Hi, the next job is a household robot that finds its way by laser, sweeps and vacuums floors and rugs, wipes hard floors with water in the same pass, and drives back to a small charging dock. We'd build it for a big appliance brand that sells it under its own name. They want 300,000 a year and reopen the price every year, so it has to be a cheap product with ordinary bought parts that we can get from more than one source.

It has to run under furniture with 110 mm of clearance, and pass and turn between chair legs 400 mm apart. It should cross 20 mm door thresholds, drive at 0.3 m/s and clean right up to the skirting board on one side. I want at least 10 kPa of suction, half a litre of dust and 350 ml of water. People should be able to empty and refill it while it stands on the floor, clear hair without tools, and find no puddle where it's parked. It must notice stairs and anything it touches, including a low sofa that only catches its top. The laser has to be class 1. It runs on 14.4 V like the rest of their cordless range, for 4.75 hours on the lowest suction at a mean 16 W, and recharges overnight from their 19 V, 1 A supply with a 5.5 x 2.1 mm barrel plug. Robot and dock together stay under 4.5 kg, and the dock within 150 mm square on the floor.

We're injection moulders with a hand assembly line. So no machining of moulded pieces, and no moulds with collapsing cores; plain slides are fine.

**Design reasoning**

Sizes are in mm. Heights are from the floor, "ahead" is toward the nose, and positions are from the body's centre.

**1. What the use asks of the layout**

- Energy: 16 W x 4.75 h = 76 Wh.
- Weight with water: 3.51 + 0.35 = 3.86 kg, or 38 N.
- The hardest moment is a 20 mm bar under the belly. The most careless one is a hand pushing on the open lid; I allow 10 N at its edge.

**2. A round body, with the scanner on top**

A square body 350 wide would take wider rollers, but it sweeps a 495 circle as it turns and sticks between legs 400 apart. A round body of 350, turning about an axle 14 behind its middle, sweeps only 378.

A scanner in the nose would keep the top flat but see only ahead. On top it sees all round but for three thin posts, and there is height for it: the lid lies at 80 and the turret's cap at 96.9.

The dust bin sits in the middle between the wheels, the rollers under its front end. Battery and caster lie ahead; fan, tank and mop lie behind.

**3. Crossing the bar**

- The chassis has a 45 degree ramp under its nose, rising from 11 to about 20. The bumper's edge at 21.6 passes over the bar.
- The bottom cover is 9 above the floor, so the bar lifts the body 11 there. Fixed wheels would hang in the air. Each wheel therefore swings on an arm and can drop 27.
- The spring's wire is 0.8 with 46 coils, giving 0.37 N/mm. Stretched 39.3, it pulls 14.5 N. With levers of 43 and 64.5 the tyre gets about 10 N. At full drop it gets under 5 N.
- Pan heads under the belly would stand 1.8 proud, and a sharp bar could catch on them. Bottom cover and charging pads therefore take flat-headed screws, sunk level with the cover. The wheel housings' heads reach only 0.4 lower than the cover, and taper there.

**4. Wheel drives**

Moulded spur gears give 42/12 x 50/12 x 46/12 = 55.9:1. A 4,600 rpm motor turns the 70 wheel at 82 rpm, which is 0.30 m/s. The motor's 6 mN m becomes 0.34 N m, and about 0.25 after losses. That is 7 N a wheel, or 14 N for both against a weight of 38 N. On a bar the springs leave at most about 10 N on each tyre, so grip gives out before the drive's peak of 0.5 N m.

The axle runs in a 688 ball bearing. The arm is glass-filled nylon, because it holds that bearing, the gear pins and the spring's pull. Nylon runs against acetal at every mesh here.

**5. Two rollers that follow the floor**

One roller needs a ramp behind it to throw dirt up. Two that turn against each other lift it between them, straight into the port. They are 30 across, 160 long and 31 apart, and two idlers reverse the rear one.

They hang in a deck hinged ahead of them, which lets the rear roller rise 7 over a rug. A silicone bellows joins the deck to the bin. The motor gives 9,000 / 7.58 = 1,190 rpm.

The wheel and roller motors have the same face and shaft, so one pinion and one first gear serve all three drives.

**6. Reaching the skirting**

A three-armed brush at the front right sweeps 15 beyond the body's side and feeds dirt inward. Three equal stages of 38/12 give 32:1, and so 200 rpm.

A screw would call for a driver whenever hair has to come off. So the brush's soft hub snaps over a knob on the shaft: its hole of 3.7 stretches by 30% to pass the 4.8 knob. A square above the knob turns it.

**7. Dust out of the top, water out of the back**

A bin that pulls out to the rear would take the tank's place. So it lifts out under a lid.

- Its room is about 690 ml. Filter, finger grips and port collar leave some 620 ml.
- The filter's flange leans 1.7 degrees. The bin wedges it against a foam gasket only over the last 34 of its way down.
- The lid's hinges must reach round the front panel's edge. With 10 N at 235 from the axis each takes 1.2 N m, about 58 MPa in a neck 4 thick. That is too much for ABS, so they are zinc.

The tank fills the rear rim: about 15,500 mm² x 23.5 = 364 ml before its fittings. Water could drip by gravity, but the tank stands some 40 above the outlets and would go on dripping at the dock. A small pump with an anti-drip valve feeds four outlets over the pad instead.

**8. Feeling furniture and stairs**

- The bumper wraps the front half, moves back 4 and floats 3 sideways. Two switches trip after about 2.
- A sofa may catch only the turret, so its cap slides back 2 against two springs and trips a switch half way.
- Four infrared sensors watch for stairs along the front.

**9. Energy and wiring**

Eight 18650 cells, four in series, fill the battery bay. With 2.6 Ah each they would give 14.4 V x 5.2 Ah = 74.9 Wh, just short of the 76. Another layer of cells is 18 thick, and only about 1 remains between the walls of battery bay and caster socket. So the cells hold 2.9 Ah each, which gives 14.4 V x 5.8 Ah = 83.5 Wh in the same space, at a higher price.

Leads run to keyed plugs on one board. No kind of plug stands twice on one wing of the board, so leads cut to length can't be swapped.

**10. Holes that fit between two mouldings**

Shrinkage varies from shot to shot, so two patterns of close round holes would fight. The moulding that closes each gear train has one round pin hole, and for every other pin a slot that points at it. The bumper strip has two round holes at the nose and six slots along its arc.

**How the pieces are made**

- Shells, chassis and housings: moulded PC-ABS, mostly 1.8 to 2.5 thick. Draft is mostly 1 degree, and 0.55 on tall walls. Side openings come from plain slides.
- Bin: moulded clear PC, so that the dust shows. Tank: two ABS mouldings, welded.
- Gears: moulded nylon and acetal; the intermediate ones turn on steel pins.
- Tyres, rollers and side brush: moulded over their wheels, cores or bristles.
- Bumper leaf, charging pads and dock contacts: stamped strip.
- Gaskets and cushions: die-cut foam.
- Bought: motors, fan, pump, scanner, battery, sensors, switches, bearings and screws.

**Order of assembly**

1. Build wheel modules, brush deck, side drive, lidar, top, tank and dock on side benches.
2. Fit the water rail, charging pads, floor sensors, battery socket, caster bushes and bumper leaf to the chassis.
3. Add wheel modules, side drive, switches, speaker, pump, hoses, fan and duct.
4. Hang in the brush deck from below. Add bellows, main board, its cover and the lidar.
5. Drop in the bin, lower the top and screw it from below. Push on the bumper and screw on its strip.
6. Turn over for battery, bottom cover, roller guard, caster and side brush. Clip on tank and mop.

**Service**

The roller guard unclips, and the side brush and the caster pull out by hand. Hair winds round the caster's axle too, so the wheel snaps out of its fork together with the axle. The 3 thick axle passes a throat of 2.8, whose jaws are slit so that they can spread; I estimate a pull of some 35 N. The mop pad peels off for washing. The battery lies behind the bottom cover, which has six screws and comes off after the side brush.

**Check against the brief**

- 110 clearance: met, 96.9.
- 400 between legs: met. The body is 350 wide and sweeps 378 as it turns; the bristles reach farther, but bend.
- 20 threshold: missed. I estimate that it needs a floor friction of 0.6, which wet floors don't give. A sharp bar also catches on the side brush's hub, the chassis's sprue stub behind the rollers, the water rail and the mop's front edge, which hang lower than the belly and have no ramp. These four must be sloped and the wheel springs made stronger. How steep and how strong has to be worked out together: the springs set the push that is left for climbing the slopes, and too strong they lift the dry robot. The caster blocks the bar too: its 24 wheel meets the edge only 3 below the axle, where climbing takes nearly 4 times the load on it. It needs a larger wheel or a sprung stem.
- 0.3 m/s: met at the motor's rated 14.4 V, 0.302. Near 12 V it slows; whether the light load on a floor makes up for that is to be tested.
- Skirting: the bristles reach it on the right side; how much dirt they fetch is to be tested.
- 10 kPa: the fan is rated 13; at the floor, to be tested.
- Dust: met by volume, about 620 ml. Whether dust above the port collar's rim falls back when the fan stops is to be tested. Below the rim there is room for only some 350 ml, so if it does, the port needs a flap.
- Water: to be tested. The filler's lower rim is at 72.2 and the tank's floor at 49.5, so air stays trapped above 22.7 x 15,500 mm² = 352 ml, less the fittings. The rim needs a notch that lets this air out.
- Emptying and filling on the floor: met. The bin lifts out under the lid, where the tank's filler lies too, and the tank pulls off backward.
- No puddle: to be tested.
- Hair without tools: met for the rollers and the side brush; met only in part for the caster, whose axle can creep sideways into two holes in the fork's skirt and then catches there instead of snapping out. These holes must be closed. How hard the side brush and the caster's wheel pull off is to be tested. Missed for the drive wheels, which are screwed on; a way to free them in their housings has to be worked out.
- Stairs: to be tested. Nothing looks behind, so the robot may reverse only over floor it has just crossed.
- Touch: to be tested in front and on top; missed behind, where nothing senses it. The tail needs a sprung strip with a switch; its place between tank and mop has to be worked out, because the exhaust slots are there too and must stay open.
- Return to the dock: to be tested. The dock's beacon and the robot's receiver for it aren't in the model yet and must be placed.
- Class 1 laser: met by the bought scanner's rating.
- 14.4 V: met. 4.75 h: met by sum, 83.5 / 16 = 5.2 h. The 16 W itself is to be tested. Once the cells have lost 9% it falls short: how many charges must it last?
- Overnight charge: met by sum, 5.8 Ah / 0.8 A = 7.3 h plus the final taper. It takes 16.8 V x 0.8 A = 13.4 W of the supply's 19 W. The supply's 5.5 x 2.1 plug goes into a socket on the dock's board, which is drawn bare; the socket has yet to be added.
- 4.5 kg: met by estimate, 3.51 + 0.37 = 3.88 kg.
- Dock: met, 131 x 126.5.
- No machined mouldings or collapsing cores: met, as holes are cored and side openings come from plain slides.
- More than one source: met for motors, cells, bearings and screws, which are standard sizes; still open for fan, scanner, pump, tank valve, sensors and battery socket, which each need a second maker before release.
- Cheap: not costed. Parts, moulds and hand assembly have to be priced for 300,000 a year, and the moulds' cavities and the line's hours worked out.

Missed, and open until you answer: the mop doesn't lift, so it must come off before rugs are cleaned. To do rugs and wiping in one pass it needs a lift with a motor and a redrawn tail, because the mop's rim ends only 0.5 under the shell: would you pay for that?

Trade-offs I accept: the tank has no level sensor. The wheel arms may creep by about 0.8 under their springs, which costs 2% of the pull.

To the buyer: the model below doesn't yet have the slopes, stronger springs and changed caster for thresholds, the notch in the filler's rim, the dock's socket and beacon, the robot's receiver for the beacon, the closed skirt on the caster's fork, drive wheels that come free by hand, or the strip at the tail. These and your answer on the mop must be settled before moulds are ordered.

design.py (build123d, millimetres) builds the pieces and their assembly, and ends with product, the parts list, where each made piece names the folder of its shop programs. Its other words: bodies: what moves as one, the first standing still; joins: how the copies of a body hold; joints: a tree, each at 0 in the pose drawn; after: joints that move first; holds_by: the pair that keeps a setting, or hand, or load; loose: taken away before the rest moves; stops: copies that meet at the end of a range; couples: gears, screws, belts and cables; followers: pushed along until they touch; rolls: how it runs on the floor; springs: their two ends; cables: drawn only; order: each copy with the way it comes from, and how far; show: about six seconds of the product at work; comes_out: pulls right out; along: threaded on before the wire is fixed; bends: pressed aside as the other moves; yearly: how many are made in a year; spec: the ratings, loads, sizes and flows of such a product; drives: what moves each axis; tools: tool points with their payload. Part 1 of 5:

FILE: design.py
"""Robot vacuum and mop with lidar turret, and its charging dock. +y is the nose, +x the robot's right side."""

import functools
import math

from build123d import *


# ---------------------------------------------------------------- moulding and fastening
WALL = 2.5
THIN = 1.8  # cases and covers inside
DRAFT = 1
STEEP = 0.55  # draft of tall walls and polished faces
SMALL_PILOT, SMALL_CLEAR, SMALL_BOSS = 1.75, 2.4, 5  # for 2.2 thread-forming screws
LARGE_PILOT, LARGE_CLEAR, LARGE_BOSS = 2.3, 3.2, 6.4  # for 2.9 thread-forming screws
PRESS = 0.04  # interference of what is pressed into a moulding; a knurl or a shoulder keeps each such part
CRUSH = 0.18  # interference of the ribs in a moulded bearing seat
BOND = 0.06  # play of a glued seat
TINY_PILOT, TINY_BOSS = 1.6, 4.6  # for 2 thread-forming screws
SUNK_HEAD, SUNK_DEPTH = (5, 0.8), 0.9  # flat-headed 2.2 screws under the belly, where a threshold passes

# ---------------------------------------------------------------- the skin
BODY_R = 175
SKIRT_Z, RIM_Z, TOP_Z, HEIGHT = 21, 79, 80, 96.9
DECK_Z, DECK_UNDER, PANEL_Z = 75, 73, 78
RIM_OUTSIDE = [(174.45, 78.4), (173.85, RIM_Z), (171.8, RIM_Z), (164, DECK_Z)]  # radius, height
RIM_INSIDE = [(171.95, 76.7), (171.4, 76.7), (164.4, DECK_UNDER)]
PANEL_R = 163
SEAM = [(-170, 48.5), (-122, 48.5), (-105, 60.5), (105, 60.5), (122, 48.5), (170, 48.5)]
SEAM_GAP = 0.4  # on each side
LID_LIP_Z, PANEL_LIP_Z = 76.4, 77.4
RIM_END_Y, BUMPER_END_Y, BUMPER_Z = -13, -2, 21.6
BUMPER_TRAVEL, BUMPER_FLOAT = 4, 3  # rearward, and to each side
LEDGE_R, LEDGE_Z, FLANGE_R = 150, 72.8, 155  # the bumper's flange slides on the shell's ledge
APRON_R, APRON_STEPS = 168.6, [(2.4, 47.5), (0.5, 30.5)]  # in the gap at the bumper's end: to which angle, and how far down
TURRET = (0, 60)
TURRET_R, TURRET_WELL_R, TURRET_DISH_R = 37.2, 44, 47
TURRET_SLOT = (80.8, 89.7)
TURRET_POSTS, TURRET_POST_W, TURRET_CORNER = (-30, 90, 210), 4.9, 1.2
KEY_AT, KEY_SIZE, KEY_PITCH = (0, 123), (50, 18.6), 24
KEY_AXIS_Z, KEY_ROCK, KEY_GAP, KEY_PAD_X = 77, 2.7, 0.4, 4.5
VENT_ANGLES, VENT_BARS = (47.1, 73.8), (53.7, 60.4, 67.2)  # behind the x axis
VENT_Z, VENT_PITCH, VENT_H, VENT_ROWS = 26.4, 4.75, 2.4, 4
GRILLE_ANGLE, GRILLE_Z, GRILLE_PITCH, GRILLE_H, GRILLE_SLOTS = -14.1, 50.3, 3.05, 1.4, (10.5, 17, 17, 17, 10.5)
SIDE_WINDOW = (48, 49.8, 35, 17.6)  # y, z, length, height
FRONT_WINDOW = (0, 62, 44, 13)  # x, z, length, height
TANK_ANGLE, TANK_Z, TANK_SEAM_Z, TANK_CORNER = 33.2, 47, 73, 6
TANK_FRONT_Y, TANK_TOP_Z, TANK_WALL, TANK_ROOF = -94, 75.7, 2.5, 2.2  # holds 350 ml
TANK_FILLER, TANK_FILLER_D = (60, -125), 16
PLUG_TAB, PLUG_TETHER, PLUG_STUD = (21, 10), (26, 4), 4  # reach and width of the tank plug's peel tab and tether
TANK_CATCHES, TONGUE_W, TONGUE_T = [(-117, -75.5), (117, -75.5)], 8, 1.6
VALVE_X, VALVE_Z, VALVE_D = -113, 55.5, 9
SPIGOT_D, SPIGOT_NOSE, SPIGOT_SCREW, SPIGOT_FOOT_Z = 6, 10.6, (-121, -80.5), 45
MOP_R, MOP_Z, MOP_T, MOP_TOP, MOP_FRONT_Y, MOP_END_ANGLE = 174.6, 4, 2.4, 20.5, -77, 29
MOP_NOTCH = (70.5, 79.2)  # angles behind the x axis
NOTCH_RIB_R, MOP_DIMPLE = 172.2, (29, 12, 1.6)  # a rib of the chassis stands in each notch; x, z and diameter of a dimple beside it
PAD_R = 177
MOP_HOOKS, MOP_CATCH_Z, MOP_PEGS, MOP_PEG = [(-70, -135), (70, -135)], 19.5, [(-90, -132), (90, -132)], 5
MOP_PEG_TOP = 25  # the pegs find their holes before the hooks meet the floor
TAPES, TAPE_SIZE = [(-68, -104), (68, -104), (0, -152)], (100, 25, 1)  # hook and loop together press the pad's pile 1 mm into the floor
DOCK_W, DOCK_H, DOCK_FRONT_Y, DOCK_BACK_Y, DOCK_CORNER = 130, 91, 176, 230, 18
DOCK_WINDOW_Y, DOCK_PORT = 197, (205, 13.5, 11, 17)  # port: y, z, width, height
DOCK_TOE_Y, DOCK_PLATE_Z, DOCK_WALL = 104, 5, 3.2
BRUSH_AT, BRUSH_ANGLE, BRUSH_ARM, TUFT_L, TUFT_W, TUFT_SWEEP = (117, 85), 0, 27, 48, 18, -40

# ---------------------------------------------------------------- chassis and what stands on it
FLOOR_Z, FLOOR_TOP, COVER_Z = 11, 13.2, 9
TUB_AT, TUB_R, TUB_FRONT_TOP, TUB_REAR_TOP = (0, -BUMPER_TRAVEL), 167, 38, 23
FLANK_Y, FLANK_TOP = (-6, 86), 20.5  # here the tub's wall stays under the bumper, which floats in over it
LOW_Z, SPRUE_AT = 6.6, (0, -56)  # the chassis's lowest faces
BEVEL_R = 157.6  # under the sides of the tub, and under its nose, where it rides up a 20 mm threshold
BEVELS = [(-30, 4, 0.6, 158), (57, 123, 1, 156.7), (176, 210, 0.6, 158)]  # from and to which angle, slope, and radius inside
RIB_T, RIB_TOP, WEB_ANGLES = 1.5, 20.5, (-6, 44)
NICHE_X, NICHE_Y, SHELF_UNDER, SHELF_Z = 95.2, (-36, 62), 45.5, 47.7  # room for the brush deck
WELL_X, WELL_Y, WELL_TOP = 94.4, (-88.4, 11.6), 72.8
BAY_X, BAY_Y, BAY_UNDER, BAY_TOP = 66.8, (64.4, 103.4), 48.3, 50.5  # battery bay
PACK_SIZE, PACK_SOCKET, SOCKET_EARS, SOCKET_EAR_Z = (132, 37, 37), (-26, 79), [(0, -8), (0, 8)], 55  # eight 18650 cells
PACK_KEY_Y, PACK_KEY = 92, 3  # a rib on the pack's left end lets it in one way only
TOWERS = [(s * x, y, z) for x, y, z in ((66, 126, 58), (77, 68, 58), (128, -70, 58), (46, -143, 35)) for s in (1, -1)]
COVER_SCREWS = [(s * x, y) for x, y in ((101.5, -41), (80, 79), (52, 112)) for s in (1, -1)]
PANEL_CUP_Z, SHELL_SPRUE = 72, (-34.6, 60)
TURRET_TRAVEL, TURRET_SWITCH, TURRET_FINGER_REACH = 2, (-51.6, 43), 16  # the cover slides back at a knock, and trips its switch half way
TURRET_LUG_R, TURRET_LUGS, TURRET_LUG_Z, TURRET_PEG, TURRET_PEG_Z = 47.5, (35, 145, 215, 325), 77.2, 4.6, 72.8  # its pegs run in slots of the deck
TURRET_SPRING_X, TURRET_SPRING_Y, TURRET_SPRING_D, TURRET_SPRING_WIRE = 46, (72, 84), 2.6, 0.3
TURRET_SPRING_COILS, TURRET_SPRING_FREE = 18, 15  # 2 N for the two
MAGNET, LID_MAGNETS, LID_MAGNET_GAP = (6, 2), [(-140, -62), (140, -62)], 0.6  # the lid lifts with about 5 N
HALLS, HALL_Z, HALL_PEG = [(101.8, -78, 90), (111, -88, 0)], 16.5, 10  # screw and heading of the sensors for bin and mop
BIN_MAGNET, MOP_MAGNET = (88, -73), (116, -85.5)
STRIP_R, STRIP_SCREWS, STRIP_Z, STRIP_TOP = 170.1, (5, 28, 52, 80, 100, 128, 152, 175), 22.8, 24.6
STRIP_HOLE, STRIP_SLOT = 2.6, 4  # two round holes at the nose locate the strip; its other screws pass slots along the arc
STRIP_LUG_X, STRIP_LUG_Y, NOSE_LUG_Y, NOSE_LUG_W = 157.5, (6, 16), 160.5, 10
CUSHION_X, CUSHION_Y, CUSHION_Z = 152.4, (33, 47), (27, 37)  # 1 mm into the wheel housing's wall
HINGE_X, HINGE_Y, HINGE_Z, HINGE_W, HINGE_PIN, HINGE_PIN_L = 64.5, 72, 74, 8, 3, 16
HINGE_NECK, HINGE_BAR, HINGE_SCREWS_Y, HINGE_FOOT_Z, HINGE_FOOT = 15, 4, (47, 25), 72.5, 4.5
LID_OPEN, STOP_Z, STOP_Y, STOP_SPAN = 100, 75.1, 63.6, 16.6  # the open hinge lies level under a bridge of the panel
PANEL_SCREWS = [(s * x, y) for x, y in ((44, 132), (92, 92), (128, 60), (HINGE_X - STOP_SPAN / 2, STOP_Y), (HINGE_X + STOP_SPAN / 2, STOP_Y)) for s in (1, -1)]
CLIFFS = [(152, 70, 18), (152, 110, 18), (156, 28, 16), (156, 152, 16)]  # radius, angle, height of its ear
CLIFF_SIZE, CLIFF_EAR = (16, 8), 8.5
CARPET_AT, CARPET_D, CARPET_EAR = (-112, 88), 14, (0, -11.5, 16)
WALL_SENSOR = (158.5, 25, 43)  # its screw
SPEAKER_R, SPEAKER_EARS, SPEAKER_EAR_Z = 170, [(-10, -19), (-10, 19)], 34
BUMP_ANGLES, BUMP_R = (35, 145), 161.7  # a switch trips after 2.2 mm from ahead, 2 mm from the side and 1.5 mm from between
LEAF_Y, LEAF_Z, LEAF_T, LEAF_W, LEAF_KNEE, LEAF_TIP_X = 154, 39, 0.4, 6, 20, 64
LEAF_SCREWS = [(-12, 148), (12, 148)]
CHARGE_X, CHARGE_Y, CHARGE_SIZE, CHARGE_EAR, CHARGE_T = 34, 131, 16, 12.5, 0.4
CHARGE_STEP = 1.2  # the pads' ears lie higher than their faces, so that the screws' heads are sunk
CASTER_Y, CASTER_TRAIL, CASTER_D, CASTER_W, CASTER_ROOF, CASTER_BOSS_Z = 131, 9, 24, 18, 31, 49
CASTER_CUP_D, STEM_D, STEM_HEAD, CLIP_GROOVE = 42, 4, (6.4, 1.2), (3.2, 0.65)  # groove for the grip ring
CASTER_AXLE_L, CASTER_THROAT = 32, 2.8  # the 3 mm axle snaps out through the throat, with its wheel; the socket's wall keeps it from sliding out
CASTER_BUSH, CASTER_FLANGE = (5.5, 4), (9.5, 0.75)  # diameter and length of the two plain bushes, and of their flanges
FAN_AT, FAN_R, FAN_Z, FAN_TOP, FAN_INLET = (0, -131), 35, 15.8, 33.5, 28
FAN_LUG_R, FAN_LUGS, FAN_LUG_Z = 41, (150, 215, 325), 22
DUCT_Y, DUCT_X, DUCT_Z, DUCT_SILL, DUCT_EARS = -88.6, 72, (35.5, 44.8), 18, [(-56, -96), (56, -96)]
MUFFLER_X, MUFFLER_Y, MUFFLER_T = 66, -120, 8
PUMP_AT, PUMP_EARS, PUMP_EAR_Z = (-106, -111), [(18, -12), (18, 12)], 19
RAIL_Y, RAIL_X, RAIL_W, RAIL_INLET_X = -84, (-107, 80), 7, -103
RAIL_OUTLETS = [(-75, 1.4), (-25, 1), (25, 1), (75, 1.4)]  # x, bore
BIN_X, BIN_Y, BIN_STEP_Y, BIN_SHELF_Z, BIN_TOP = 94.3, (-84.7, 11.3), -39, 49.2, 75.6  # 690 ml overall
PORT_Y, PORT_SIZE, BELLOWS_FOLD_Z = -1, (64, 13), 40  # from the rollers up into the bin
BELLOWS_FOLD = 5  # deep, so that the deck sinks by its own weight
FILTER_Y, FILTER_Z, FILTER_SIZE = -84.7, 45, (128, 38)
FILTER_FLANGE, FILTER_LEAN, GASKET_T, GASKET_SQUEEZE = 1.2, 1.7, 3, 1  # flange and gasket lean, so that the bin wedges in as it goes down
BIN_TAB_X, BIN_RIBS_X = 102, (-60, 60)
BOARD_Z, BOARD_T = 56, 1.6
BOARD_HALF = [(40, 102), (40, 82), (114, 82), (114, 108), (104, 118), (58, 118), (58, 151)]
BOARD_SCREWS = [(-62, 99), (62, 99), (-14, 114), (14, 114), (0, 139.5)]
BOARD_COVER_Z, BOARD_COVER_FOOT = 66, 3
HOSE_BORE, HOSE_D = 3.6, 5.6
KEY_SWITCH_H, KEY_TRAVEL = 9.5, 0.25
PLUG_SERIES = {  # side entry: pitch, width beyond the outer pins, depth, height, how far the plug stands out, amperes a contact
    "JST PH": (2, 1.95, 7.6, 4.8, 1.5, 2), "JST XH": (2.5, 2.45, 11.5, 6.1, 1, 3), "Micro-Fit 3.0": (3, 3.33, 9.9, 5.6, 7.7, 6.5)}
PLUG_KINDS = {
    "Two-way plug": ("JST PH", 2), "Three-way plug": ("JST PH", 3), "Four-way plug": ("JST PH", 4), "Five-way plug": ("JST PH", 5),
    "Six-way plug": ("JST PH", 6), "Seven-way plug": ("JST PH", 7), "Eight-way plug": ("JST PH", 8),
    "Roller plug": ("JST XH", 2), "Fan plug": ("Micro-Fit 3.0", 4), "Battery plug": ("Micro-Fit 3.0", 5)}
PLUGS = {  # kind, mouth at the board's edge, the way it faces; no kind stands twice on one wing of the board, so that leads can't be swapped
    "lidar": ("Seven-way plug", (51, 82), -90), "speaker": ("Three-way plug", (69.5, 82), -90), "presence": ("Five-way plug", (82, 82), -90), "right wheel": ("Eight-way plug", (101.5, 82), -90),
    "battery": ("Battery plug", (-50.3, 82), -90), "rollers": ("Roller plug", (-70.9, 82), -90), "fan": ("Fan plug", (-83.6, 86), -90), "left wheel": ("Eight-way plug", (-101.5, 82), -90),
    "pump": ("Two-way plug", (-114, 95), 180), "turret": ("Three-way plug", (-114, 104), 180),
    "side brush": ("Two-way plug", (79, 118), 90), "wall": ("Four-way plug", (93, 118), 90), "charge": ("Five-way plug", (-76, 118), 90), "carpet": ("Four-way plug", (-93, 118), 90),
    "right sensors": ("Six-way plug", (58, 141), 0), "left sensors": ("Six-way plug", (-58, 141), 180)}
DOCK_TOWERS, DOCK_TOWER_Z = [(s * 40, y) for y in (190, 220) for s in (1, -1)], 74
DOCK_BOARD_Y, DOCK_BOARD_X, DOCK_BOARD_Z, DOCK_GUIDES = 213.1, 61, (6, 70), (-24, 24)  # the axis of its jack lies in the middle of the port
DOCK_LEAD = (20, 16)  # x and z of the contacts' wires on the board
DOCK_FEET = [(s * 50, y) for y in (122, 206) for s in (1, -1)]
CONTACT_ROOT_Y, CONTACT_T, CONTACT_W, CONTACT_SLOPE, CONTACT_PEG = 158, 0.4, 8, 35, 4.5

# ---------------------------------------------------------------- gearing
SHIFT, BACKLASH = 0.3, 0.08  # in modules; every 12-tooth pinion is shifted
PINION = (0.5, 12)  # module, teeth
FIRST_GEAR = ((0.5, 42), (0.6, 12))
SECOND_GEAR = ((0.6, 50), (0.8, 12))
AXLE_GEAR = (0.8, 46)
ROLLER_GEAR, SMALL_IDLER, LARGE_IDLER = (0.6, 26), (0.6, 20), (0.6, 34)
BRUSH_GEAR = (0.5, 38)
GEAR_PIN, GEAR_BORE = 2, 2.2
PIN_CLOSE, PIN_FREE, PIN_SLOT = 2.05, 2.2, 2.6  # in a gearcase: across the two pins that locate it, across the others, and along a slot
CASE_CLEAR = 2.8  # for the 2.2 screws of a gearcase that its pins locate
PLATE_T, GEAR_Z, GEAR_END, CASE_Z, CASE_END = 2.2, 2.5, 12.7, 13, 14.8  # from the motor's face
CAN_D, CAN_SHAFT, CAN_BOSS, CAN_SCREWS = 27.7, 2.3, 10, 8  # 365 and 385 frames
FLAT_SHAFT, FLAT_BOSS, FLAT_SCREWS = 2, 6, 8.5  # 300 and 500 frames

WHEEL_D, WHEEL_W, WHEEL_X, AXLE_Y, RIM_D = 70, 18, 120, -14, 58
AXLE_Z = WHEEL_D / 2
ARM_X, ARM_PIVOT, ARM_PIN, ARM_DROP = 135.5, (50.5, 18), 4, 23.4  # 27 mm at the tyre
ARM_CASE_R, ARM_COLLAR_R = 21.7, 15.8
ARM_SCREWS = [(-24.2, 0), (44, 16.6), (44, -16.6)]  # from the axle
ARM_BUSH = (ARM_PIN, 6, 4)  # bore, outside, length
AXLE_D, AXLE_SQUARE, AXLE_BEARING_Z, WHEEL_WEB_Z = 8, 5.6, -4.1, -12.1
SPRING_X, SPRING_Z, SPRING_Y, SPRING_D, SPRING_WIRE = 143.5, 61, (-38, 46), 7, 0.8
SPRING_COILS, SPRING_FREE = 46, 49  # 10 N at the tyre, and soft, so that it still grips on a threshold
SPRING_POST_R, SPRING_PEG, SPRING_PIN = 4, 4, 3
SPRING_SLOT = 8  # in the roof of the housing: the spring is hooked through it
HOODS = [(108, 133, -52, 24, 70.9), (132, 151.8, -43, 59.5, 66), (97.1, 134, 19, 59.5, 52.5)]  # inside, over wheel, gears and motor
HOUSING_SCREWS = [(120, -56), (146, -47), (122, 63.5)]
DROP_SWITCH, FINGER_X, FINGER_D = (110, 31), 125.5, 3.6  # the finger trips the switch in the last 2 mm of the drop
ENCODER_WAY = (102, 47)

ROLLER_D, ROLLER_L, ROLLER_Y, ROLLER_CORE, ROLLER_SQUARE = 30, 160, (17, -14), 14, 7.2
BLADE_END, ROLLER_BUSH, ROLLER_PLAY, BUSH_LIP, BUSH_SEAT = 3.6, (10, 13, 4), 0.24, 0.8, 2.9  # the play lets the nylon journal swell by 1.5%
IDLE_BUSH = (6, 10, 4)  # in the idle end of each roller: bore, outside, length
ROLLER_Z = ROLLER_D / 2
BRUSH_DECK_X, BRUSH_DECK_Y, BRUSH_DECK_Z = (-77, 87.4), (-32, 35), (6.3, 33)
DECK_PIVOT, DECK_FINS, DECK_STUB = (48, 15), (-26, 59), 5
DECK_SINK, DECK_FLOAT = 2.5, 6.5  # degrees below and above a level floor; its weight bends the blades on the floor
DECK_SCREWS = [(-28.5, 28.5), (40, 9.5), (22, 42)]
GUARD_HOOKS_X, GUARD_CATCH_Z, CAP_SQUARE = (-35, 40), 19, 10
GUARD_SKIDS_X = (-60, -10, 20, 72)

SIDE_CASE_ANGLE, SIDE_CASE_R, SIDE_COVER_Z = 137, 11.2, 27
SIDE_LUGS = [(16, -16), (25, 17), (0, 16)]  # along and across the gear train
SIDE_GEAR_Z, SIDE_STEP, SIDE_SQUARE = 16.2, 3.5, 4.2
SIDE_NECK, SIDE_KNOB = 3.6, 4.8  # the side brush's soft hub snaps over the knob

LIDAR_Z, LIDAR_BEARING_Z, LIDAR_TABLE_Z, BELT_Z = 60, 64, 73, 66.2
LIDAR_SCREWS = [(-26, -40), (26, -40), (-26, 34), (26, 34)]  # from the turret's axis
LIDAR_CENTRES, LIDAR_MOTOR_ANGLE, LIDAR_PULLEYS, BELT_D = 46, -25, (60, 12), 2
LIDAR_HEAD_SCREWS, LINK_SCREWS = [(23, a) for a in (90, 210, 330)], [(0, -22), (0, 22)]  # radius and angle; x and y

SWITCH_HINGE, SWITCH_LEVER, SWITCH_LIFT, SWITCH_PITCH, SWITCH_T = (-5.4, 5.3), 24, 12.5, 6.5, 5.8  # 13 x 6 microswitch with a long lever
SWITCH_TRAVEL, SWITCH_TRIPS, SWITCH_PRESSED, SWITCH_READY = 10.5, 6, 9, 2.5  # degrees of its lever; a bumper at rest holds it ready


# ---------------------------------------------------------------- places worked out from the sizes
def polar(r, angle, centre=(0, 0)):
    return centre[0] + r * math.cos(math.radians(angle)), centre[1] + r * math.sin(math.radians(angle))


def turned(point, angle, to=(0, 0)):
    """A point turned about the origin, then moved."""
    return polar(point[1], angle + 90, polar(point[0], angle, to))


def less(a, b):
    return a[0] - b[0], a[1] - b[1]


def centres(a, b):
    """Centre distance of two gears."""
    return a[0] * ((a[1] + b[1]) / 2 + SHIFT * (PINION[1] in (a[1], b[1])))


def in_mesh(spin, a, at_a, b, at_b):
    """The angle at which gear b stands when gear a stands at spin."""
    way = math.degrees(math.atan2(at_b[1] - at_a[1], at_b[0] - at_a[0]))
    return way + 180 - (180 - (way - spin) * a[1]) / b[1]


def by_fins(out, y):
    """Places beside the brush deck's two fins."""
    return [(x + s * out, y) for x, s in zip(DECK_FINS, (-1, 1))]


def lever_point(reach, pressed):
    """A point on the face of a microswitch's lever, from between the switch's holes."""
    return turned((reach, 0.15), SWITCH_LIFT - pressed, SWITCH_HINGE)


SECOND_AT = (centres(AXLE_GEAR, SECOND_GEAR[1]), 0)  # from the axle
FIRST_AT = (SECOND_AT[0] + centres(SECOND_GEAR[0], FIRST_GEAR[1]), 0)
MOTOR_AT = (FIRST_AT[0] + centres(FIRST_GEAR[0], PINION), 0)
AXLE = (AXLE_Y, AXLE_Z)
FRONT_ROLLER, REAR_ROLLER = [(y, ROLLER_Z) for y in ROLLER_Y]
IDLER_HALF = centres(SMALL_IDLER, SMALL_IDLER) / 2
IDLER_RISE = math.sqrt(centres(ROLLER_GEAR, SMALL_IDLER) ** 2 - ((ROLLER_Y[0] - ROLLER_Y[1]) / 2 - IDLER_HALF) ** 2)
FRONT_IDLER, REAR_IDLER = [(sum(ROLLER_Y) / 2 + s * IDLER_HALF, ROLLER_Z + IDLER_RISE) for s in (1, -1)]
DRIVE_IDLER = polar(centres(ROLLER_GEAR, LARGE_IDLER), 35, FRONT_ROLLER)
ROLLER_FIRST = polar(centres(LARGE_IDLER, FIRST_GEAR[1]), 15, DRIVE_IDLER)
ROLLER_MOTOR_ANGLE = 100
ROLLER_MOTOR = polar(centres(FIRST_GEAR[0], PINION), ROLLER_MOTOR_ANGLE, ROLLER_FIRST)
ROLLER_X = BRUSH_DECK_X[0] + 0.6
DECK_REST_Z = FLOOR_Z + (DECK_PIVOT[0] - BRUSH_DECK_Y[0] + 3) * math.sin(math.radians(DECK_SINK))
SIDE_PITCH = centres(BRUSH_GEAR, PINION)
SIDE_AXES = [polar(k * SIDE_PITCH, SIDE_CASE_ANGLE, BRUSH_AT) for k in range(4)]
SIDE_SCREWS = [turned(p, SIDE_CASE_ANGLE, BRUSH_AT) for p in SIDE_LUGS]
LIDAR_MOTOR = polar(LIDAR_CENTRES, LIDAR_MOTOR_ANGLE)
TANK_END = polar(PANEL_R - 2, -TANK_ANGLE)
SPIGOT_Y = TANK_END[1] + 3.9
STEM_GROOVE = CASTER_BOSS_Z + CASTER_FLANGE[1] + 0.15 - CASTER_D - 1.5
SPEAKER_AT = polar(SPEAKER_R, GRILLE_ANGLE)
DROP_Z = HOODS[2][4] + THIN
FINGER_DROPPED = (DROP_SWITCH[1] + lever_point(SWITCH_LEVER, SWITCH_PRESSED)[1] + FINGER_D / 2, DROP_Z + SWITCH_T / 2)
FINGER = turned(less(FINGER_DROPPED, ARM_PIVOT), -ARM_DROP, ARM_PIVOT)
SPRING_ENDS = (SPRING_Y[0] - (SPRING_PIN + SPRING_WIRE) / 2, SPRING_Y[1] + (SPRING_PEG + SPRING_WIRE) / 2)  # its hooks lie round the pin and the peg
SPRING_L = SPRING_ENDS[1] - SPRING_ENDS[0]
LEAF_TIP = (LEAF_TIP_X, math.sqrt((BODY_R - WALL - 0.25) ** 2 - LEAF_TIP_X ** 2))
LEAF_ANGLE = math.degrees(math.atan2(LEAF_TIP[1] - LEAF_Y - LEAF_T, LEAF_TIP_X - LEAF_KNEE))
HINGE_SCREWS = [(s * HINGE_X, y) for y in HINGE_SCREWS_Y for s in (1, -1)]
CLIFF_SCREWS = [(*polar(r - CLIFF_EAR, a), z) for r, a, z in CLIFFS]
CARPET_SCREW = (*turned(CARPET_EAR, 0, CARPET_AT), CARPET_EAR[2])
SOCKET_SCREWS = [turned(p, 0, PACK_SOCKET) for p in SOCKET_EARS]
BIN_MIDDLE_Y, BIN_CATCH_Z = sum(BIN_Y) / 2, BIN_TOP - 12
BIN_HOOK_X, BIN_TAB_Z, BIN_GRIP_Z = (BIN_X + 0.85, BIN_X + 2.25), BIN_CATCH_Z - 3.05, BIN_TOP - 10  # face and back of the cover's hooks
BOARD_TOP = BOARD_Z + BOARD_T
KEYS = [(KEY_AT[0] + s * KEY_PITCH / 2, KEY_AT[1]) for s in (-1, 1)]
TURRET_PEGS = [polar(TURRET_LUG_R, a, TURRET) for a in TURRET_LUGS]
TURRET_FINGER = polar(FINGER_D / 2, SWITCH_LIFT - SWITCH_READY + 90, turned(lever_point(TURRET_FINGER_REACH, SWITCH_READY), 0, TURRET_SWITCH))
TURRET_SPRING_Z = DECK_Z + TURRET_SPRING_D / 2 + 0.05
LID_MAGNET_Z = (PANEL_Z - 2 * MAGNET[1] - LID_MAGNET_GAP, PANEL_Z - MAGNET[1])  # in the deck, and in the lid


# ---------------------------------------------------------------- outlines
def box(x0, x1, y0, y1, r=0):
    with BuildSketch() as outline:
        with Locations(((x0 + x1) / 2, (y0 + y1) / 2)):
            RectangleRounded(abs(x1 - x0), abs(y1 - y0), r) if r else Rectangle(abs(x1 - x0), abs(y1 - y0))
    return outline.sketch


def boxes(length, width, *places, r=0):
    """Rectangles, each at (x, y) or (x, y, angle)."""
    with BuildSketch() as outline:
        with Locations(*[Location(p[:2], p[2] if len(p) > 2 else 0) for p in places]):
            RectangleRounded(length, width, r) if r else Rectangle(length, width)
    return outline.sketch


def discs(d, *places):
    with BuildSketch() as outline:
        with Locations(*[p[:2] for p in places or [(0, 0)]]):
            Circle(d / 2)
    return outline.sketch


def slots(length, width, *places):
    with BuildSketch() as outline:
        with Locations(*[Location(p[:2], p[2] if len(p) > 2 else 0) for p in places]):
            SlotOverall(length, width)
    return outline.sketch


def figure(points, r=0, grow=0):
    with BuildSketch() as outline:
        with BuildLine():
            Polyline(*points, close=True)
        make_face()
        if r:
            fillet(outline.vertices(), r)
        if grow:
            offset(amount=grow, kind=Kind.INTERSECTION)
    return outline.sketch


def sector(r0, r1, a0, a1):
    with BuildSketch() as outline:
        with BuildLine():
            for r in (r0, r1):
                ThreePointArc(polar(r, a0), polar(r, (a0 + a1) / 2), polar(r, a1))
            for a in (a0, a1):
                Line(polar(r0, a), polar(r1, a))
        make_face()
    return outline.sketch


def hull(*circles):
    """The outline that a band takes round circles (x, y, radius)."""
    outmost = [max(circles, key=lambda c: turned(c, -a / 2)[0] + c[2]) for a in range(720)]
    ring = [c for c, before in zip(outmost, outmost[-1:] + outmost) if c != before]
    pairs = list(zip(ring, ring[1:] + ring[:1]))
    ways = [math.degrees(math.atan2(b[1] - a[1], b[0] - a[0]) - math.acos((a[2] - b[2]) / math.dist(a[:2], b[:2]))) for a, b in pairs]
    with BuildSketch() as outline:
        with BuildLine():
            for (a, b), way, before in zip(pairs, ways, ways[-1:] + ways):
                ThreePointArc(polar(a[2], before, a), polar(a[2], before + (way - before) % 360 / 2, a), polar(a[2], way, a))
                Line(polar(a[2], way, a), polar(b[2], way, b))
        make_face()
    return outline.sketch


def teeth(module, count):
    """Involute spur teeth of 20 degrees; the first stands on +x."""
    shift, pressure = SHIFT * (count == PINION[1]), math.radians(20)
    pitch = module * count / 2
    base, tip, root = pitch * math.cos(pressure), pitch + module * (1 + shift), pitch - module * (1.25 - shift)
    involute = lambda r: math.tan(math.acos(base / r)) - math.acos(base / r) if r > base else 0
    half = lambda r: math.degrees((math.pi / 2 + 2 * shift * math.tan(pressure) - BACKLASH) / count + involute(pitch) - involute(r))
    start = base if base > root + 0.15 else root
    edges = []
    for k in range(count):
        rising, falling = [[polar(r, 360 * k / count + s * half(r)) for r in (root, start, 0.55 * start + 0.45 * tip, tip)] for s in (-1, 1)]
        for flank in (rising, falling):
            edges += [Edge.make_three_point_arc(*flank[1:])] + [Edge.make_line(*flank[:2]) for _ in range(start > root)]
        edges += [Edge.make_line(rising[-1], falling[-1]), Edge.make_line(falling[0], polar(root, 360 * (k + 1) / count - half(root)))]
    with BuildSketch() as outline:
        make_face(edges)
    return outline.sketch


# ---------------------------------------------------------------- features
def drafted(outline, z0, z1, angle=DRAFT, on=Plane.XY):
    """An outline extruded from z0, where it is largest, to z1, with draft."""
    neutral, solids = Plane((0, 0, z0), z_dir=(0, 0, z1 - z0)), []
    for face in outline.faces():
        solid = Solid.extrude(Pos(0, 0, z0) * face, (0, 0, z1 - z0))
        if angle:
            solid = solid.draft([f for f in solid.faces() if abs(f.normal_at().Z) < 0.5], neutral, angle)
        solids.append(on * solid)
    return solids


def pad(outline, z0, z1, angle=DRAFT, on=Plane.XY):
    add(drafted(outline, z0, z1, angle, on))


def pocket(outline, z0, z1, angle=DRAFT, on=Plane.XY):
    add(drafted(outline, z0, z1, angle, on), mode=Mode.SUBTRACT)


def straight(outline, z0, z1, mode=Mode.ADD, on=Plane.XY):
    return extrude(on.offset(z0) * outline, z1 - z0, dir=on.z_dir, mode=mode)


def cut(outline, z0, z1, on=Plane.XY):
    straight(outline, z0, z1, Mode.SUBTRACT, on)


def spun(points, mode=Mode.ADD, angles=(0, 360)):
    """A section of (radius, height) points revolved about z."""
    return revolve(Rot(0, 0, angles[0]) * (Plane.XZ * figure(points)), Axis.Z, angles[1] - angles[0], mode=mode)


def posts(places, z0, z1, d=SMALL_BOSS, pilot=SMALL_PILOT):
    """Screw bosses from z0 to z1, cored from their free ends."""
    pad(discs(d + 0.02 * abs(z1 - z0), *places), z0, z1, STEEP)
    cut(discs(pilot, *places), z1, z1 + math.copysign(min(abs(z1 - z0), 8 * pilot), z0 - z1))


def towers(places, base, floor, top):
    """Hollow pillars that take a screw from below."""
    pad(discs(11, *places), floor, top, 0.7)
    pocket(discs(7.8, *places), base, top - 2, 0.7)
    cut(discs(LARGE_CLEAR, *places), top - 3, top + 1)


def wedge_rib(x, y, out, z0, z1):
    """Stands out of a wall at y by so much at z0, and runs out in a lead-in at z1."""
    with BuildPart() as rib:
        pad(boxes(1.8, 2 * abs(out), (x, y)), z0, z1, STEEP)
        straight(figure([(y, z0), (y + out, z0), (y + out, (z0 + z1) / 2), (y, z1)]), x - 1, x + 1, Mode.INTERSECT, ALONG_X)
    return rib.part


def magnet_seats(*places):
    return discs(MAGNET[0] + 2.4, *places) - discs(MAGNET[0] + BOND, *places)


ALONG_X = Plane.YZ  # outlines in (y, z), extruded along x
ALONG_Y = Plane.XZ  # outlines in (x, z), extruded along -y


def both(*points):
    return [(s * p[0], *p[1:]) for p in points for s in (1, -1)]


# ================================================================ the skin
def tank_outline(grow=0):
    """The tank's front and ends; the rim trims it at the back."""
    half = [(96, TANK_FRONT_Y), (104, TANK_END[1]), TANK_END, polar(215, -TANK_ANGLE), (180, -200)]
    return figure(half + [(-x, y) for x, y in reversed(half)], grow=grow)


def tank_body(grow, floor, top, radius=0):
    """The room of the tank, grown or shrunk, with the rounded lower corners of its two ends."""
    lean = (top - TANK_Z) * math.tan(math.radians(STEEP))
    outline = tank_outline(grow + lean)
    with BuildPart() as body:
        pad(outline & discs(2 * (radius + lean)) if radius else outline, top, floor, STEEP)
        radial = lambda e: e.geom_type == GeomType.LINE and abs(abs(e.tangent_at(0).Y) - math.sin(math.radians(TANK_ANGLE))) < 0.01
        fillet(body.faces().sort_by(Axis.Z)[0].edges().filter_by(radial), TANK_CORNER + grow)
    return body.part


@functools.cache
def vent_slots():
    """Four rows on each side of the tail. The top row is blind; bars cross the others."""
    x1, x0 = [polar(BODY_R, a)[0] for a in VENT_ANGLES]
    rows = [VENT_Z + k * VENT_PITCH for k in range(VENT_ROWS)]
    ends = [x1, *[polar(BODY_R, a)[0] for a in VENT_BARS], x0]
    with BuildPart() as through:
        for a, b in zip(ends, ends[1:]):
            straight(slots(a - b - 2.4, VENT_H - 0.2, *both(*[((a + b) / 2, z) for z in rows[:-1]])), 110, 180, on=ALONG_Y)
        cut(discs(2 * (BODY_R - 3)), 0, TOP_Z)
    with BuildPart() as grooves:
        straight(slots(x1 - x0 + 1, VENT_H, *both(*[((x0 + x1) / 2, z) for z in rows])), 110, 180, on=ALONG_Y)
        cut(discs(2 * (BODY_R - 0.9)), 0, TOP_Z)
        add(through.part)
    return grooves.part


def grille_slots():
    x, y = polar(BODY_R, GRILLE_ANGLE)
    return [solid for k, length in enumerate(GRILLE_SLOTS) for solid in drafted(slots(length, GRILLE_H, (y, GRILLE_Z + (k - 2) * GRILLE_PITCH)), x + 6, x - 5.5, 0, ALONG_X)]


def spigot_notch():
    return drafted(hull((VALVE_X, VALVE_Z, SPIGOT_D / 2 + 0.2), (VALVE_X, SKIRT_Z, SPIGOT_D / 2 + 0.8)), -SPIGOT_Y, -SPIGOT_Y + SPIGOT_NOSE + 0.7, 0, ALONG_Y)


@functools.cache
def make_top_shell():
    with BuildPart() as room:
        spun([(0, SKIRT_Z), (BODY_R - WALL, SKIRT_Z), *RIM_INSIDE, (0, DECK_UNDER)])
        add(tank_body(0.4 + 2, TANK_Z - 2, TOP_Z), mode=Mode.SUBTRACT)
        cut(boxes(40, 10, *both((LEDGE_R + 17.5, RIM_END_Y + 2))), LEDGE_Z - 2, TOP_Z)
    with BuildPart() as shell:
        spun([(0, SKIRT_Z), (BODY_R, SKIRT_Z), *RIM_OUTSIDE, (0, DECK_Z)])
        add(room.part, mode=Mode.SUBTRACT)
        add(tank_body(0.4, TANK_Z, TOP_Z), mode=Mode.SUBTRACT)
        # the front half steps down to a ledge for the bumper, and an apron closes the gap at each of its ends
        pocket(box(-200, 200, RIM_END_Y - 0.3, 200) - discs(2 * LEDGE_R), TOP_Z, SKIRT_Z - 1, STEEP)
        spun([(LEDGE_R - 2, LEDGE_Z - 2), (PANEL_R, LEDGE_Z - 2), (PANEL_R, LEDGE_Z), (LEDGE_R + 0.2, LEDGE_Z), (LEDGE_R + 0.2, 73.3), (LEDGE_R - 0.5, 74), (LEDGE_R - 2.1, 74)], angles=(-5.25, 185.25))
        for flank in (lambda a0, a1: (a0, a1), lambda a0, a1: (180 - a1, 180 - a0)):
            spun([(160, LEDGE_Z - 2), (APRON_R + 0.1, LEDGE_Z - 2), (APRON_R + 0.1, LEDGE_Z - 1.5), (APRON_R - 1, LEDGE_Z), (160, LEDGE_Z)], angles=flank(-5.25, APRON_STEPS[0][0] + 0.05))
            for end, foot in APRON_STEPS:
                pad(sector(APRON_R - 2.3, APRON_R, *flank(-5.2, end)), LEDGE_Z - 2, foot, STEEP)
            pad(sector(APRON_R - 1.6, 173.4, *flank(-5.25, -4.55)), LEDGE_Z - 2, APRON_STEPS[1][1], STEEP)
        add(vent_slots(), mode=Mode.SUBTRACT)
        add(grille_slots(), mode=Mode.SUBTRACT)
        # openings for bin, lidar and key stems
        cut(box(-WELL_X - 0.6, WELL_X + 0.6, DUCT_Y - 0.9, WELL_Y[1] + 0.6, 3) + boxes(2 * BIN_TAB_X + 1, 18, (0, BIN_MIDDLE_Y)) + discs(2 * TURRET_R + 1, TURRET) + discs(6, *KEYS), DECK_UNDER - 1, TOP_Z)
        # cradles and slots for the hinges, cradles for the key's pivot
        pad(boxes(HINGE_PIN_L + 4, 11, *both((HINGE_X, HINGE_Y - 2)), r=1), DECK_UNDER, HINGE_Z - 3.4)
        cut(boxes(HINGE_PIN_L + 0.6, HINGE_PIN + 0.2, *both((HINGE_X, HINGE_Y))), HINGE_Z - HINGE_PIN / 2, TOP_Z)
        for side in (1, -1):
            pocket(box(side * HINGE_X - HINGE_W / 2 - 0.4, side * HINGE_X + HINGE_W / 2 + 0.4, HINGE_SCREWS_Y[1] - 5.5, HINGE_Y + 7), DECK_Z, HINGE_Z - 5)
        cradles = [(KEY_AT[0], KEY_AT[1] + s * 11.6) for s in (-1, 1)]
        straight(boxes(5.4, 2.6, *cradles), DECK_Z, PANEL_Z - 0.3)
        cut(boxes(2.2, 4, *cradles), KEY_AXIS_Z - 1, TOP_Z)
        x, y = SHELL_SPRUE  # its stub stands on a tab inside the turret
        straight(figure([(x + 2.4, y - 2.4), (x + 2.4, y + 2.4), (x - 3.6, y + 8), (x - 3.6, y - 8)]), DECK_UNDER, DECK_Z)
        pad(discs(4, SHELL_SPRUE), DECK_Z, RIM_Z, 2)
        # cups for the panel's bosses and the lid's magnets; bosses for the chassis
        pad(discs(9.4, *PANEL_SCREWS) - boxes(HINGE_W + 0.9, 20, *both((HINGE_X, STOP_Y))), DECK_UNDER, PANEL_CUP_Z - THIN)
        pocket(discs(5.6, *PANEL_SCREWS), DECK_Z, PANEL_CUP_Z)
        cut(discs(SMALL_CLEAR, *PANEL_SCREWS), 60, TOP_Z)
        pad(discs(MAGNET[0] + 2 * THIN, *LID_MAGNETS), DECK_UNDER, LID_MAGNET_Z[0] - THIN)
        cut(discs(MAGNET[0] + BOND, *LID_MAGNETS), LID_MAGNET_Z[0], TOP_Z)
        for top, roof in ((58, DECK_UNDER), (35, TANK_Z - 2)):
            posts([t for t in TOWERS if t[2] == top], roof, top, LARGE_BOSS, LARGE_PILOT)
        # slots for the turret cover's pegs and finger, channels for its springs, and the seat of its switch
        runs = lambda d, places: slots(d + TURRET_TRAVEL + 0.1, d + 0.3, *[(x, y - TURRET_TRAVEL / 2, 90) for x, y in places])
        cut(runs(TURRET_PEG, TURRET_PEGS) + runs(FINGER_D + 0.6, [TURRET_FINGER]), DECK_UNDER, DECK_Z)
        (y0, y1), bore = TURRET_SPRING_Y, TURRET_SPRING_D + 0.3
        for x in (TURRET_SPRING_X, -TURRET_SPRING_X):
            straight(box(x - bore / 2 - 1.2, x + bore / 2 + 1.2, y0 - 1.4, y1 - TURRET_TRAVEL - 0.5) - box(x - bore / 2, x + bore / 2, y0, y1), DECK_Z, PANEL_Z - 0.3)
        peg, screw_at = switch_holes(TURRET_SWITCH, 180)
        straight(discs(2, peg), DECK_UNDER, DECK_UNDER - 3)
        pad(discs(TINY_BOSS, screw_at), DECK_Z, PANEL_Z - 0.3)
        cut(discs(TINY_PILOT, screw_at), DECK_UNDER, PANEL_Z)
        # slots and windows for the tank's two tongues, and the notch that comes down over the water spigot
        for x, y in TANK_CATCHES:
            cut(box(x - TONGUE_W / 2 - 0.5, x + TONGUE_W / 2 + 0.5, TANK_END[1], SPIGOT_Y), TANK_SEAM_Z - TONGUE_T - 1.2, DECK_UNDER)
            cut(box(x - TONGUE_W / 2 - 0.5, x + TONGUE_W / 2 + 0.5, y - 0.05, y + 4.5), DECK_UNDER, DECK_Z)
        add(spigot_notch(), mode=Mode.SUBTRACT)
    return shell.part


def top_side(way):
    """All that lies ahead of the seam (1) or behind it (-1), outside the turret's well."""
    with BuildSketch() as side:
        with BuildLine():
            Polyline(*[(x, y + way * SEAM_GAP) for x, y in SEAM], (170, way * 170), (-170, way * 170), close=True)
        make_face()
        fillet(side.vertices().filter_by(lambda v: abs(v.X) < 150), 18)
        add(discs(2 * TURRET_WELL_R, TURRET), mode=Mode.SUBTRACT)
    return side.sketch


def top_plate(way, lip_z):
    with BuildPart() as plate:
        spun([(0, PANEL_Z), (PANEL_R - 1.7, PANEL_Z), (PANEL_R - 1.6, lip_z), (PANEL_R, lip_z), (PANEL_R - 0.1, TOP_Z - 0.5), (PANEL_R - 0.6, TOP_Z), (0, TOP_Z)])
        straight(top_side(way), DECK_UNDER, TOP_Z + 1, Mode.INTERSECT)
        with Locations((*TURRET, TOP_Z - 0.4)):
            Cone(TURRET_WELL_R - 0.5, TURRET_DISH_R + 0.5, 1, mode=Mode.SUBTRACT)
    return plate.part


@functools.cache
def make_lid():
    with BuildPart() as lid:
        add(top_plate(-1, LID_LIP_Z))
        edge = SEAM[2][1] - SEAM_GAP
        cut(figure([(edge - 1.5, PANEL_Z - 0.5), (edge + 0.5, PANEL_Z - 0.5), (edge + 0.5, PANEL_Z + 1.5)]), -115, 115, on=ALONG_X)  # clears the panel as it opens
        pad(boxes(1.4, 100, *both((112, -25)), r=0.5), PANEL_Z, DECK_Z)  # ribs that it rests on
        pad(boxes(1.4, HINGE_SCREWS_Y[0] - HINGE_SCREWS_Y[1], *both((HINGE_X, sum(HINGE_SCREWS_Y) / 2))), PANEL_Z, HINGE_FOOT_Z)
        posts(HINGE_SCREWS, PANEL_Z, HINGE_FOOT_Z)
        straight(magnet_seats(*LID_MAGNETS), PANEL_Z, LID_MAGNET_Z[1])
    return lid.part

@functools.cache
def make_front_panel():
    with BuildPart() as panel:
        add(top_plate(1, PANEL_LIP_Z))
        cut(slots(*KEY_SIZE, KEY_AT), DECK_Z, TOP_Z + 1)
        straight(sector(FLANGE_R + BUMPER_FLOAT + 0.3, FLANGE_R + BUMPER_FLOAT + 1.6, 21, 159), PANEL_Z, DECK_Z + 0.2)  # holds the bumper down
        straight(boxes(1.4, 5, *both(*[(HINGE_X + s * (HINGE_W / 2 + 2.2), HINGE_Y) for s in (1, -1)])), PANEL_Z, HINGE_Z + HINGE_PIN / 2 + 0.15)  # keep the hinge pins
        straight(boxes(STOP_SPAN - 3, 1.5, *both(*[(HINGE_X, STOP_Y + s * 1.5) for s in (1, -1)])), PANEL_Z, STOP_Z)  # the lid's stops
        posts(PANEL_SCREWS, PANEL_Z, PANEL_CUP_Z)
    return panel.part


@functools.cache
def make_lid_hinge():
    """A die-cast swan neck about the hinge's axis; its bar meets the lid's stop."""
    foot, face, reach = HINGE_FOOT_Z - HINGE_Z, STOP_Z - HINGE_Z, HINGE_NECK + HINGE_BAR / 2
    with BuildPart() as hinge:
        neck = sector(reach - HINGE_BAR, reach, 180, 180 + LID_OPEN) - box(-reach - 1, 0, foot, 1)
        bar = (boxes(reach + 1, HINGE_BAR, (*turned((-(reach + 1) / 2, face - HINGE_BAR / 2), LID_OPEN), LID_OPEN)) & discs(2 * reach)) + discs(6)
        outline = neck + bar + box(HINGE_SCREWS_Y[1] - HINGE_Y - 4, -HINGE_NECK + 1.5, foot - HINGE_FOOT, foot)
        for side in (1, -1):
            pad(outline, 0, side * HINGE_W / 2, 1.5)
            pad(discs(HINGE_PIN + 0.1), 0, side * HINGE_PIN_L / 2, 0.7)
        cut(discs(SMALL_CLEAR, *[(y - HINGE_Y, 0) for y in HINGE_SCREWS_Y]), 0, HINGE_FOOT - foot, on=ALONG_Y)
    return hinge.part


@functools.cache
def make_key_cap():
    """Power on the left, home on the right; it rocks on the bar across its middle."""
    under = PANEL_Z + 0.2 - KEY_AXIS_Z
    with BuildPart() as key:
        straight(slots(KEY_SIZE[0] - 0.7, KEY_SIZE[1] - 0.7, (0, 0)), under, TOP_Z - KEY_AXIS_Z)
        chamfer(key.edges().group_by(Axis.Z)[-1], 0.3)
        straight(box(-1, 1, -10, 10) & slots(KEY_SIZE[0] - 0.7, KEY_SIZE[1] - 0.7, (0, 0)), 0, under)
        Cylinder(1, 26, rotation=(90, 0, 0))
        pad(discs(3, *both((KEY_PITCH / 2, 0))), under, BOARD_TOP + KEY_SWITCH_H + KEY_GAP - KEY_AXIS_Z)
    return key.part


@functools.cache
def make_key_pad():
    """One on each side of the pivot holds the cap level and clear of the switches."""
    return flat_piece(boxes(5, 14, (0, 0), r=1), 3.5)


@functools.cache
def make_turret_cover():
    """Slides on the deck, against two springs."""
    # the ring lies just outside the cap, so that cavity and core meet in the windows
    r, (sill, lintel), half, foot = TURRET_R, TURRET_SLOT, TURRET_POST_W / 2, DECK_Z + 1.4
    pegs, finger = [less(p, TURRET) for p in TURRET_PEGS], less(TURRET_FINGER, TURRET)
    with BuildSketch() as face:  # of a post, with the rounded corners of the windows
        side = [(half - 0.1, foot), (half + 0.1, lintel), (half + 1.6, lintel), (half + 1.7, HEIGHT - 1)]
        add(figure(side + [(-u, z) for u, z in reversed(side)]))
        fillet(face.vertices().filter_by(lambda v: abs(v.X) < half + 1 and v.Y > sill), TURRET_CORNER)
    with BuildPart() as post:
        straight(face.sketch, r - 5, r + 5, on=ALONG_X)
        spun([(r - 3.7, HEIGHT - 1), (r - 1, HEIGHT - 1), (r - 1, lintel), (r, lintel), (r + 0.15, sill), (r + 1, sill), (r + 3, 78.6), (r + 3, foot), (r - 3.5, foot)], Mode.INTERSECT)
    with BuildPart() as cover:
        spun([(0, HEIGHT), (r - 1, HEIGHT), (r - 0.4, HEIGHT - 0.3), (r - 0.15, HEIGHT - 1), (r, lintel), (r - 2, lintel), (r - 2.15, HEIGHT - 2), (0, HEIGHT - 2)])
        spun([(r + 0.4, sill), (r + 1.8, sill), (r + 4.2, 78.6), (r + 4.3, TURRET_LUG_Z), (r + 6.3, TURRET_LUG_Z), (r + 6.3, DECK_Z), (r + 2.5, DECK_Z), (r + 2.4, 77.6), (r + 0.4, 79.2)])
        add([Rot(0, 0, a) * post.part for a in TURRET_POSTS])
        # lugs with their pegs, tabs for the springs, and the finger for the switch
        tabs = boxes(10, 2.6, *both((TURRET_SPRING_X - 3.4, TURRET_SPRING_Y[1] + 1.3 - TURRET[1])))
        straight(slots(16, 8, *[(*polar(TURRET_LUG_R - 4, a), a) for a in TURRET_LUGS]) + tabs + discs(FINGER_D + 1.4, finger) - discs(2 * r + 6), DECK_Z, TURRET_LUG_Z)
        straight(discs(TURRET_PEG, *pegs), DECK_Z, TURRET_PEG_Z)
        pad(discs(FINGER_D + 0.1, finger), DECK_Z, DECK_UNDER - 4.3, STEEP)
        cut(discs(SMALL_PILOT, *pegs), TURRET_PEG_Z, TOP_Z)
    return cover.part


@functools.cache
def make_turret_spring():
    return flat_piece(discs(TURRET_SPRING_D) - discs(TURRET_SPRING_D - 2 * TURRET_SPRING_WIRE), TURRET_SPRING_Y[1] - TURRET_SPRING_Y[0])


def window_outline(size, grow=0):
    return slots(size[2] + 2 * grow, size[3] + 2 * grow, size[:2])


@functools.cache
def make_bumper():
    with BuildPart() as bumper:
        spun([(BODY_R - WALL, BUMPER_Z), (BODY_R, BUMPER_Z), *RIM_OUTSIDE, (FLANGE_R, DECK_Z), (FLANGE_R, DECK_UNDER), *reversed(RIM_INSIDE)], angles=(-3, 183))
        pocket(box(-200, 200, -30, BUMPER_END_Y + 0.5), TOP_Z, SKIRT_Z, STEEP)
        pillars = slots(6.4, 5.4, *[(*polar(STRIP_R + 0.4, a), a) for a in STRIP_SCREWS])  # for the strip's screws
        pad(pillars, 76.2, STRIP_TOP, STEEP)
        straight(pillars - discs(2 * 169.6), 76.2, 77.4)
        cut(discs(SMALL_PILOT, *[polar(STRIP_R, a) for a in STRIP_SCREWS]), STRIP_TOP, STRIP_TOP + 7)
        cut(window_outline(SIDE_WINDOW), 155, 180, on=ALONG_X)
        cut(window_outline(FRONT_WINDOW), -180, -165, on=ALONG_Y)
    return bumper.part


def bumper_wall(outside, inside):
    """The bumper's wall, between two depths under its face."""
    lean = BODY_R - RIM_OUTSIDE[0][0]
    return [(BODY_R - inside, BUMPER_Z), (BODY_R - outside, BUMPER_Z), (BODY_R - outside - lean, RIM_OUTSIDE[0][1]), (BODY_R - inside - lean, RIM_OUTSIDE[0][1])]


def window(size, z0, z1, on):
    """A pane flush with the bumper's face, and a welding flange behind the wall."""
    with BuildPart() as flange:
        straight(window_outline(size, 1.5), z0, z1, on=on)
        spun(bumper_wall(WALL + 0.02, WALL + 1.2), Mode.INTERSECT)
    with BuildPart() as pane:
        straight(window_outline(size, -0.1), z0, z1, on=on)
        spun(bumper_wall(0, WALL + 0.6), Mode.INTERSECT)
        add(flange.part)
    return pane.part


@functools.cache
def make_side_window():
    return window(SIDE_WINDOW, 150, 180, ALONG_X)


@functools.cache
def make_front_window():
    return window(FRONT_WINDOW, -180, -160, ALONG_Y)


@functools.cache
def make_bumper_strip():
    """The lugs at its ends run between stops of the chassis, and the middle one under the tub's wall."""
    from_nose = [(*polar(STRIP_R, a), a + 90) for a in sorted(STRIP_SCREWS, key=lambda a: abs(a - 90))]
    with BuildPart() as strip:
        lugs = box(STRIP_LUG_X, 170, *STRIP_LUG_Y) + box(-170, -STRIP_LUG_X, *STRIP_LUG_Y) + box(-NOSE_LUG_W / 2, NOSE_LUG_W / 2, NOSE_LUG_Y, 170)
        straight(sector(STRIP_R - 2.5, BODY_R - WALL - 0.15, 0, 180) + lugs, STRIP_Z, STRIP_TOP)
        cut(discs(STRIP_HOLE, *from_nose[:2]) + slots(STRIP_SLOT, SMALL_CLEAR, *from_nose[2:]), SKIRT_Z, STRIP_TOP + 1)
    return strip.part


@functools.cache
def make_bumper_cushion():
    """Soft foam; one in each flank centres the bumper."""
    return flat_piece(box(CUSHION_X, BODY_R, *CUSHION_Y) & discs(2 * (BODY_R - WALL - 0.15)), CUSHION_Z[1] - CUSHION_Z[0])


def grip_grooves():
    return drafted(slots(20, 1, *[(0, 63.5 + 1.9 * k) for k in range(5)]), BODY_R + 1, BODY_R - 0.9, 0, ALONG_Y)


@functools.cache
def make_tank():
    with BuildPart() as tank:
        add(tank_body(0, TANK_Z, TANK_SEAM_Z, BODY_R - 0.5))
        add(tank_body(-TANK_WALL, TANK_Z + TANK_WALL, TANK_SEAM_Z, BODY_R - 0.5 - TANK_WALL), mode=Mode.SUBTRACT)
        add(grip_grooves(), mode=Mode.SUBTRACT)
        for x, y in TANK_CATCHES:
            z = TANK_SEAM_Z  # a tongue runs under the shell's deck, and its barb rises into a window
            tongue = [(TANK_END[1] - 1, z), (y, z), (y + 0.8, z + 0.8), (y + 1.4, z + 0.8), (y + 4, z - 0.4), (y + 4, z - TONGUE_T), (TANK_END[1] - 1, z - TONGUE_T)]
            straight(figure(tongue), x - TONGUE_W / 2, x + TONGUE_W / 2, on=ALONG_X)
        cut(discs(VALVE_D + BOND, (VALVE_X, VALVE_Z)), -TANK_END[1] - 1, -TANK_END[1] + TANK_WALL + 1, on=ALONG_Y)
    return tank.part


def plug_outline(grow=0):
    """The tank plug's flange, with its peel tab and its tether."""
    (tab, tab_w), (tether, tether_w) = PLUG_TAB, PLUG_TETHER
    arms = box(-tab - grow, 0, -tab_w / 2 - grow, tab_w / 2 + grow, 3 + grow) + box(0, tether, -tether_w / 2 - grow, tether_w / 2 + grow)
    return discs(TANK_FILLER_D + 6 + 2 * grow) + arms + discs(PLUG_STUD + 3 + 2 * grow, (tether, 0))
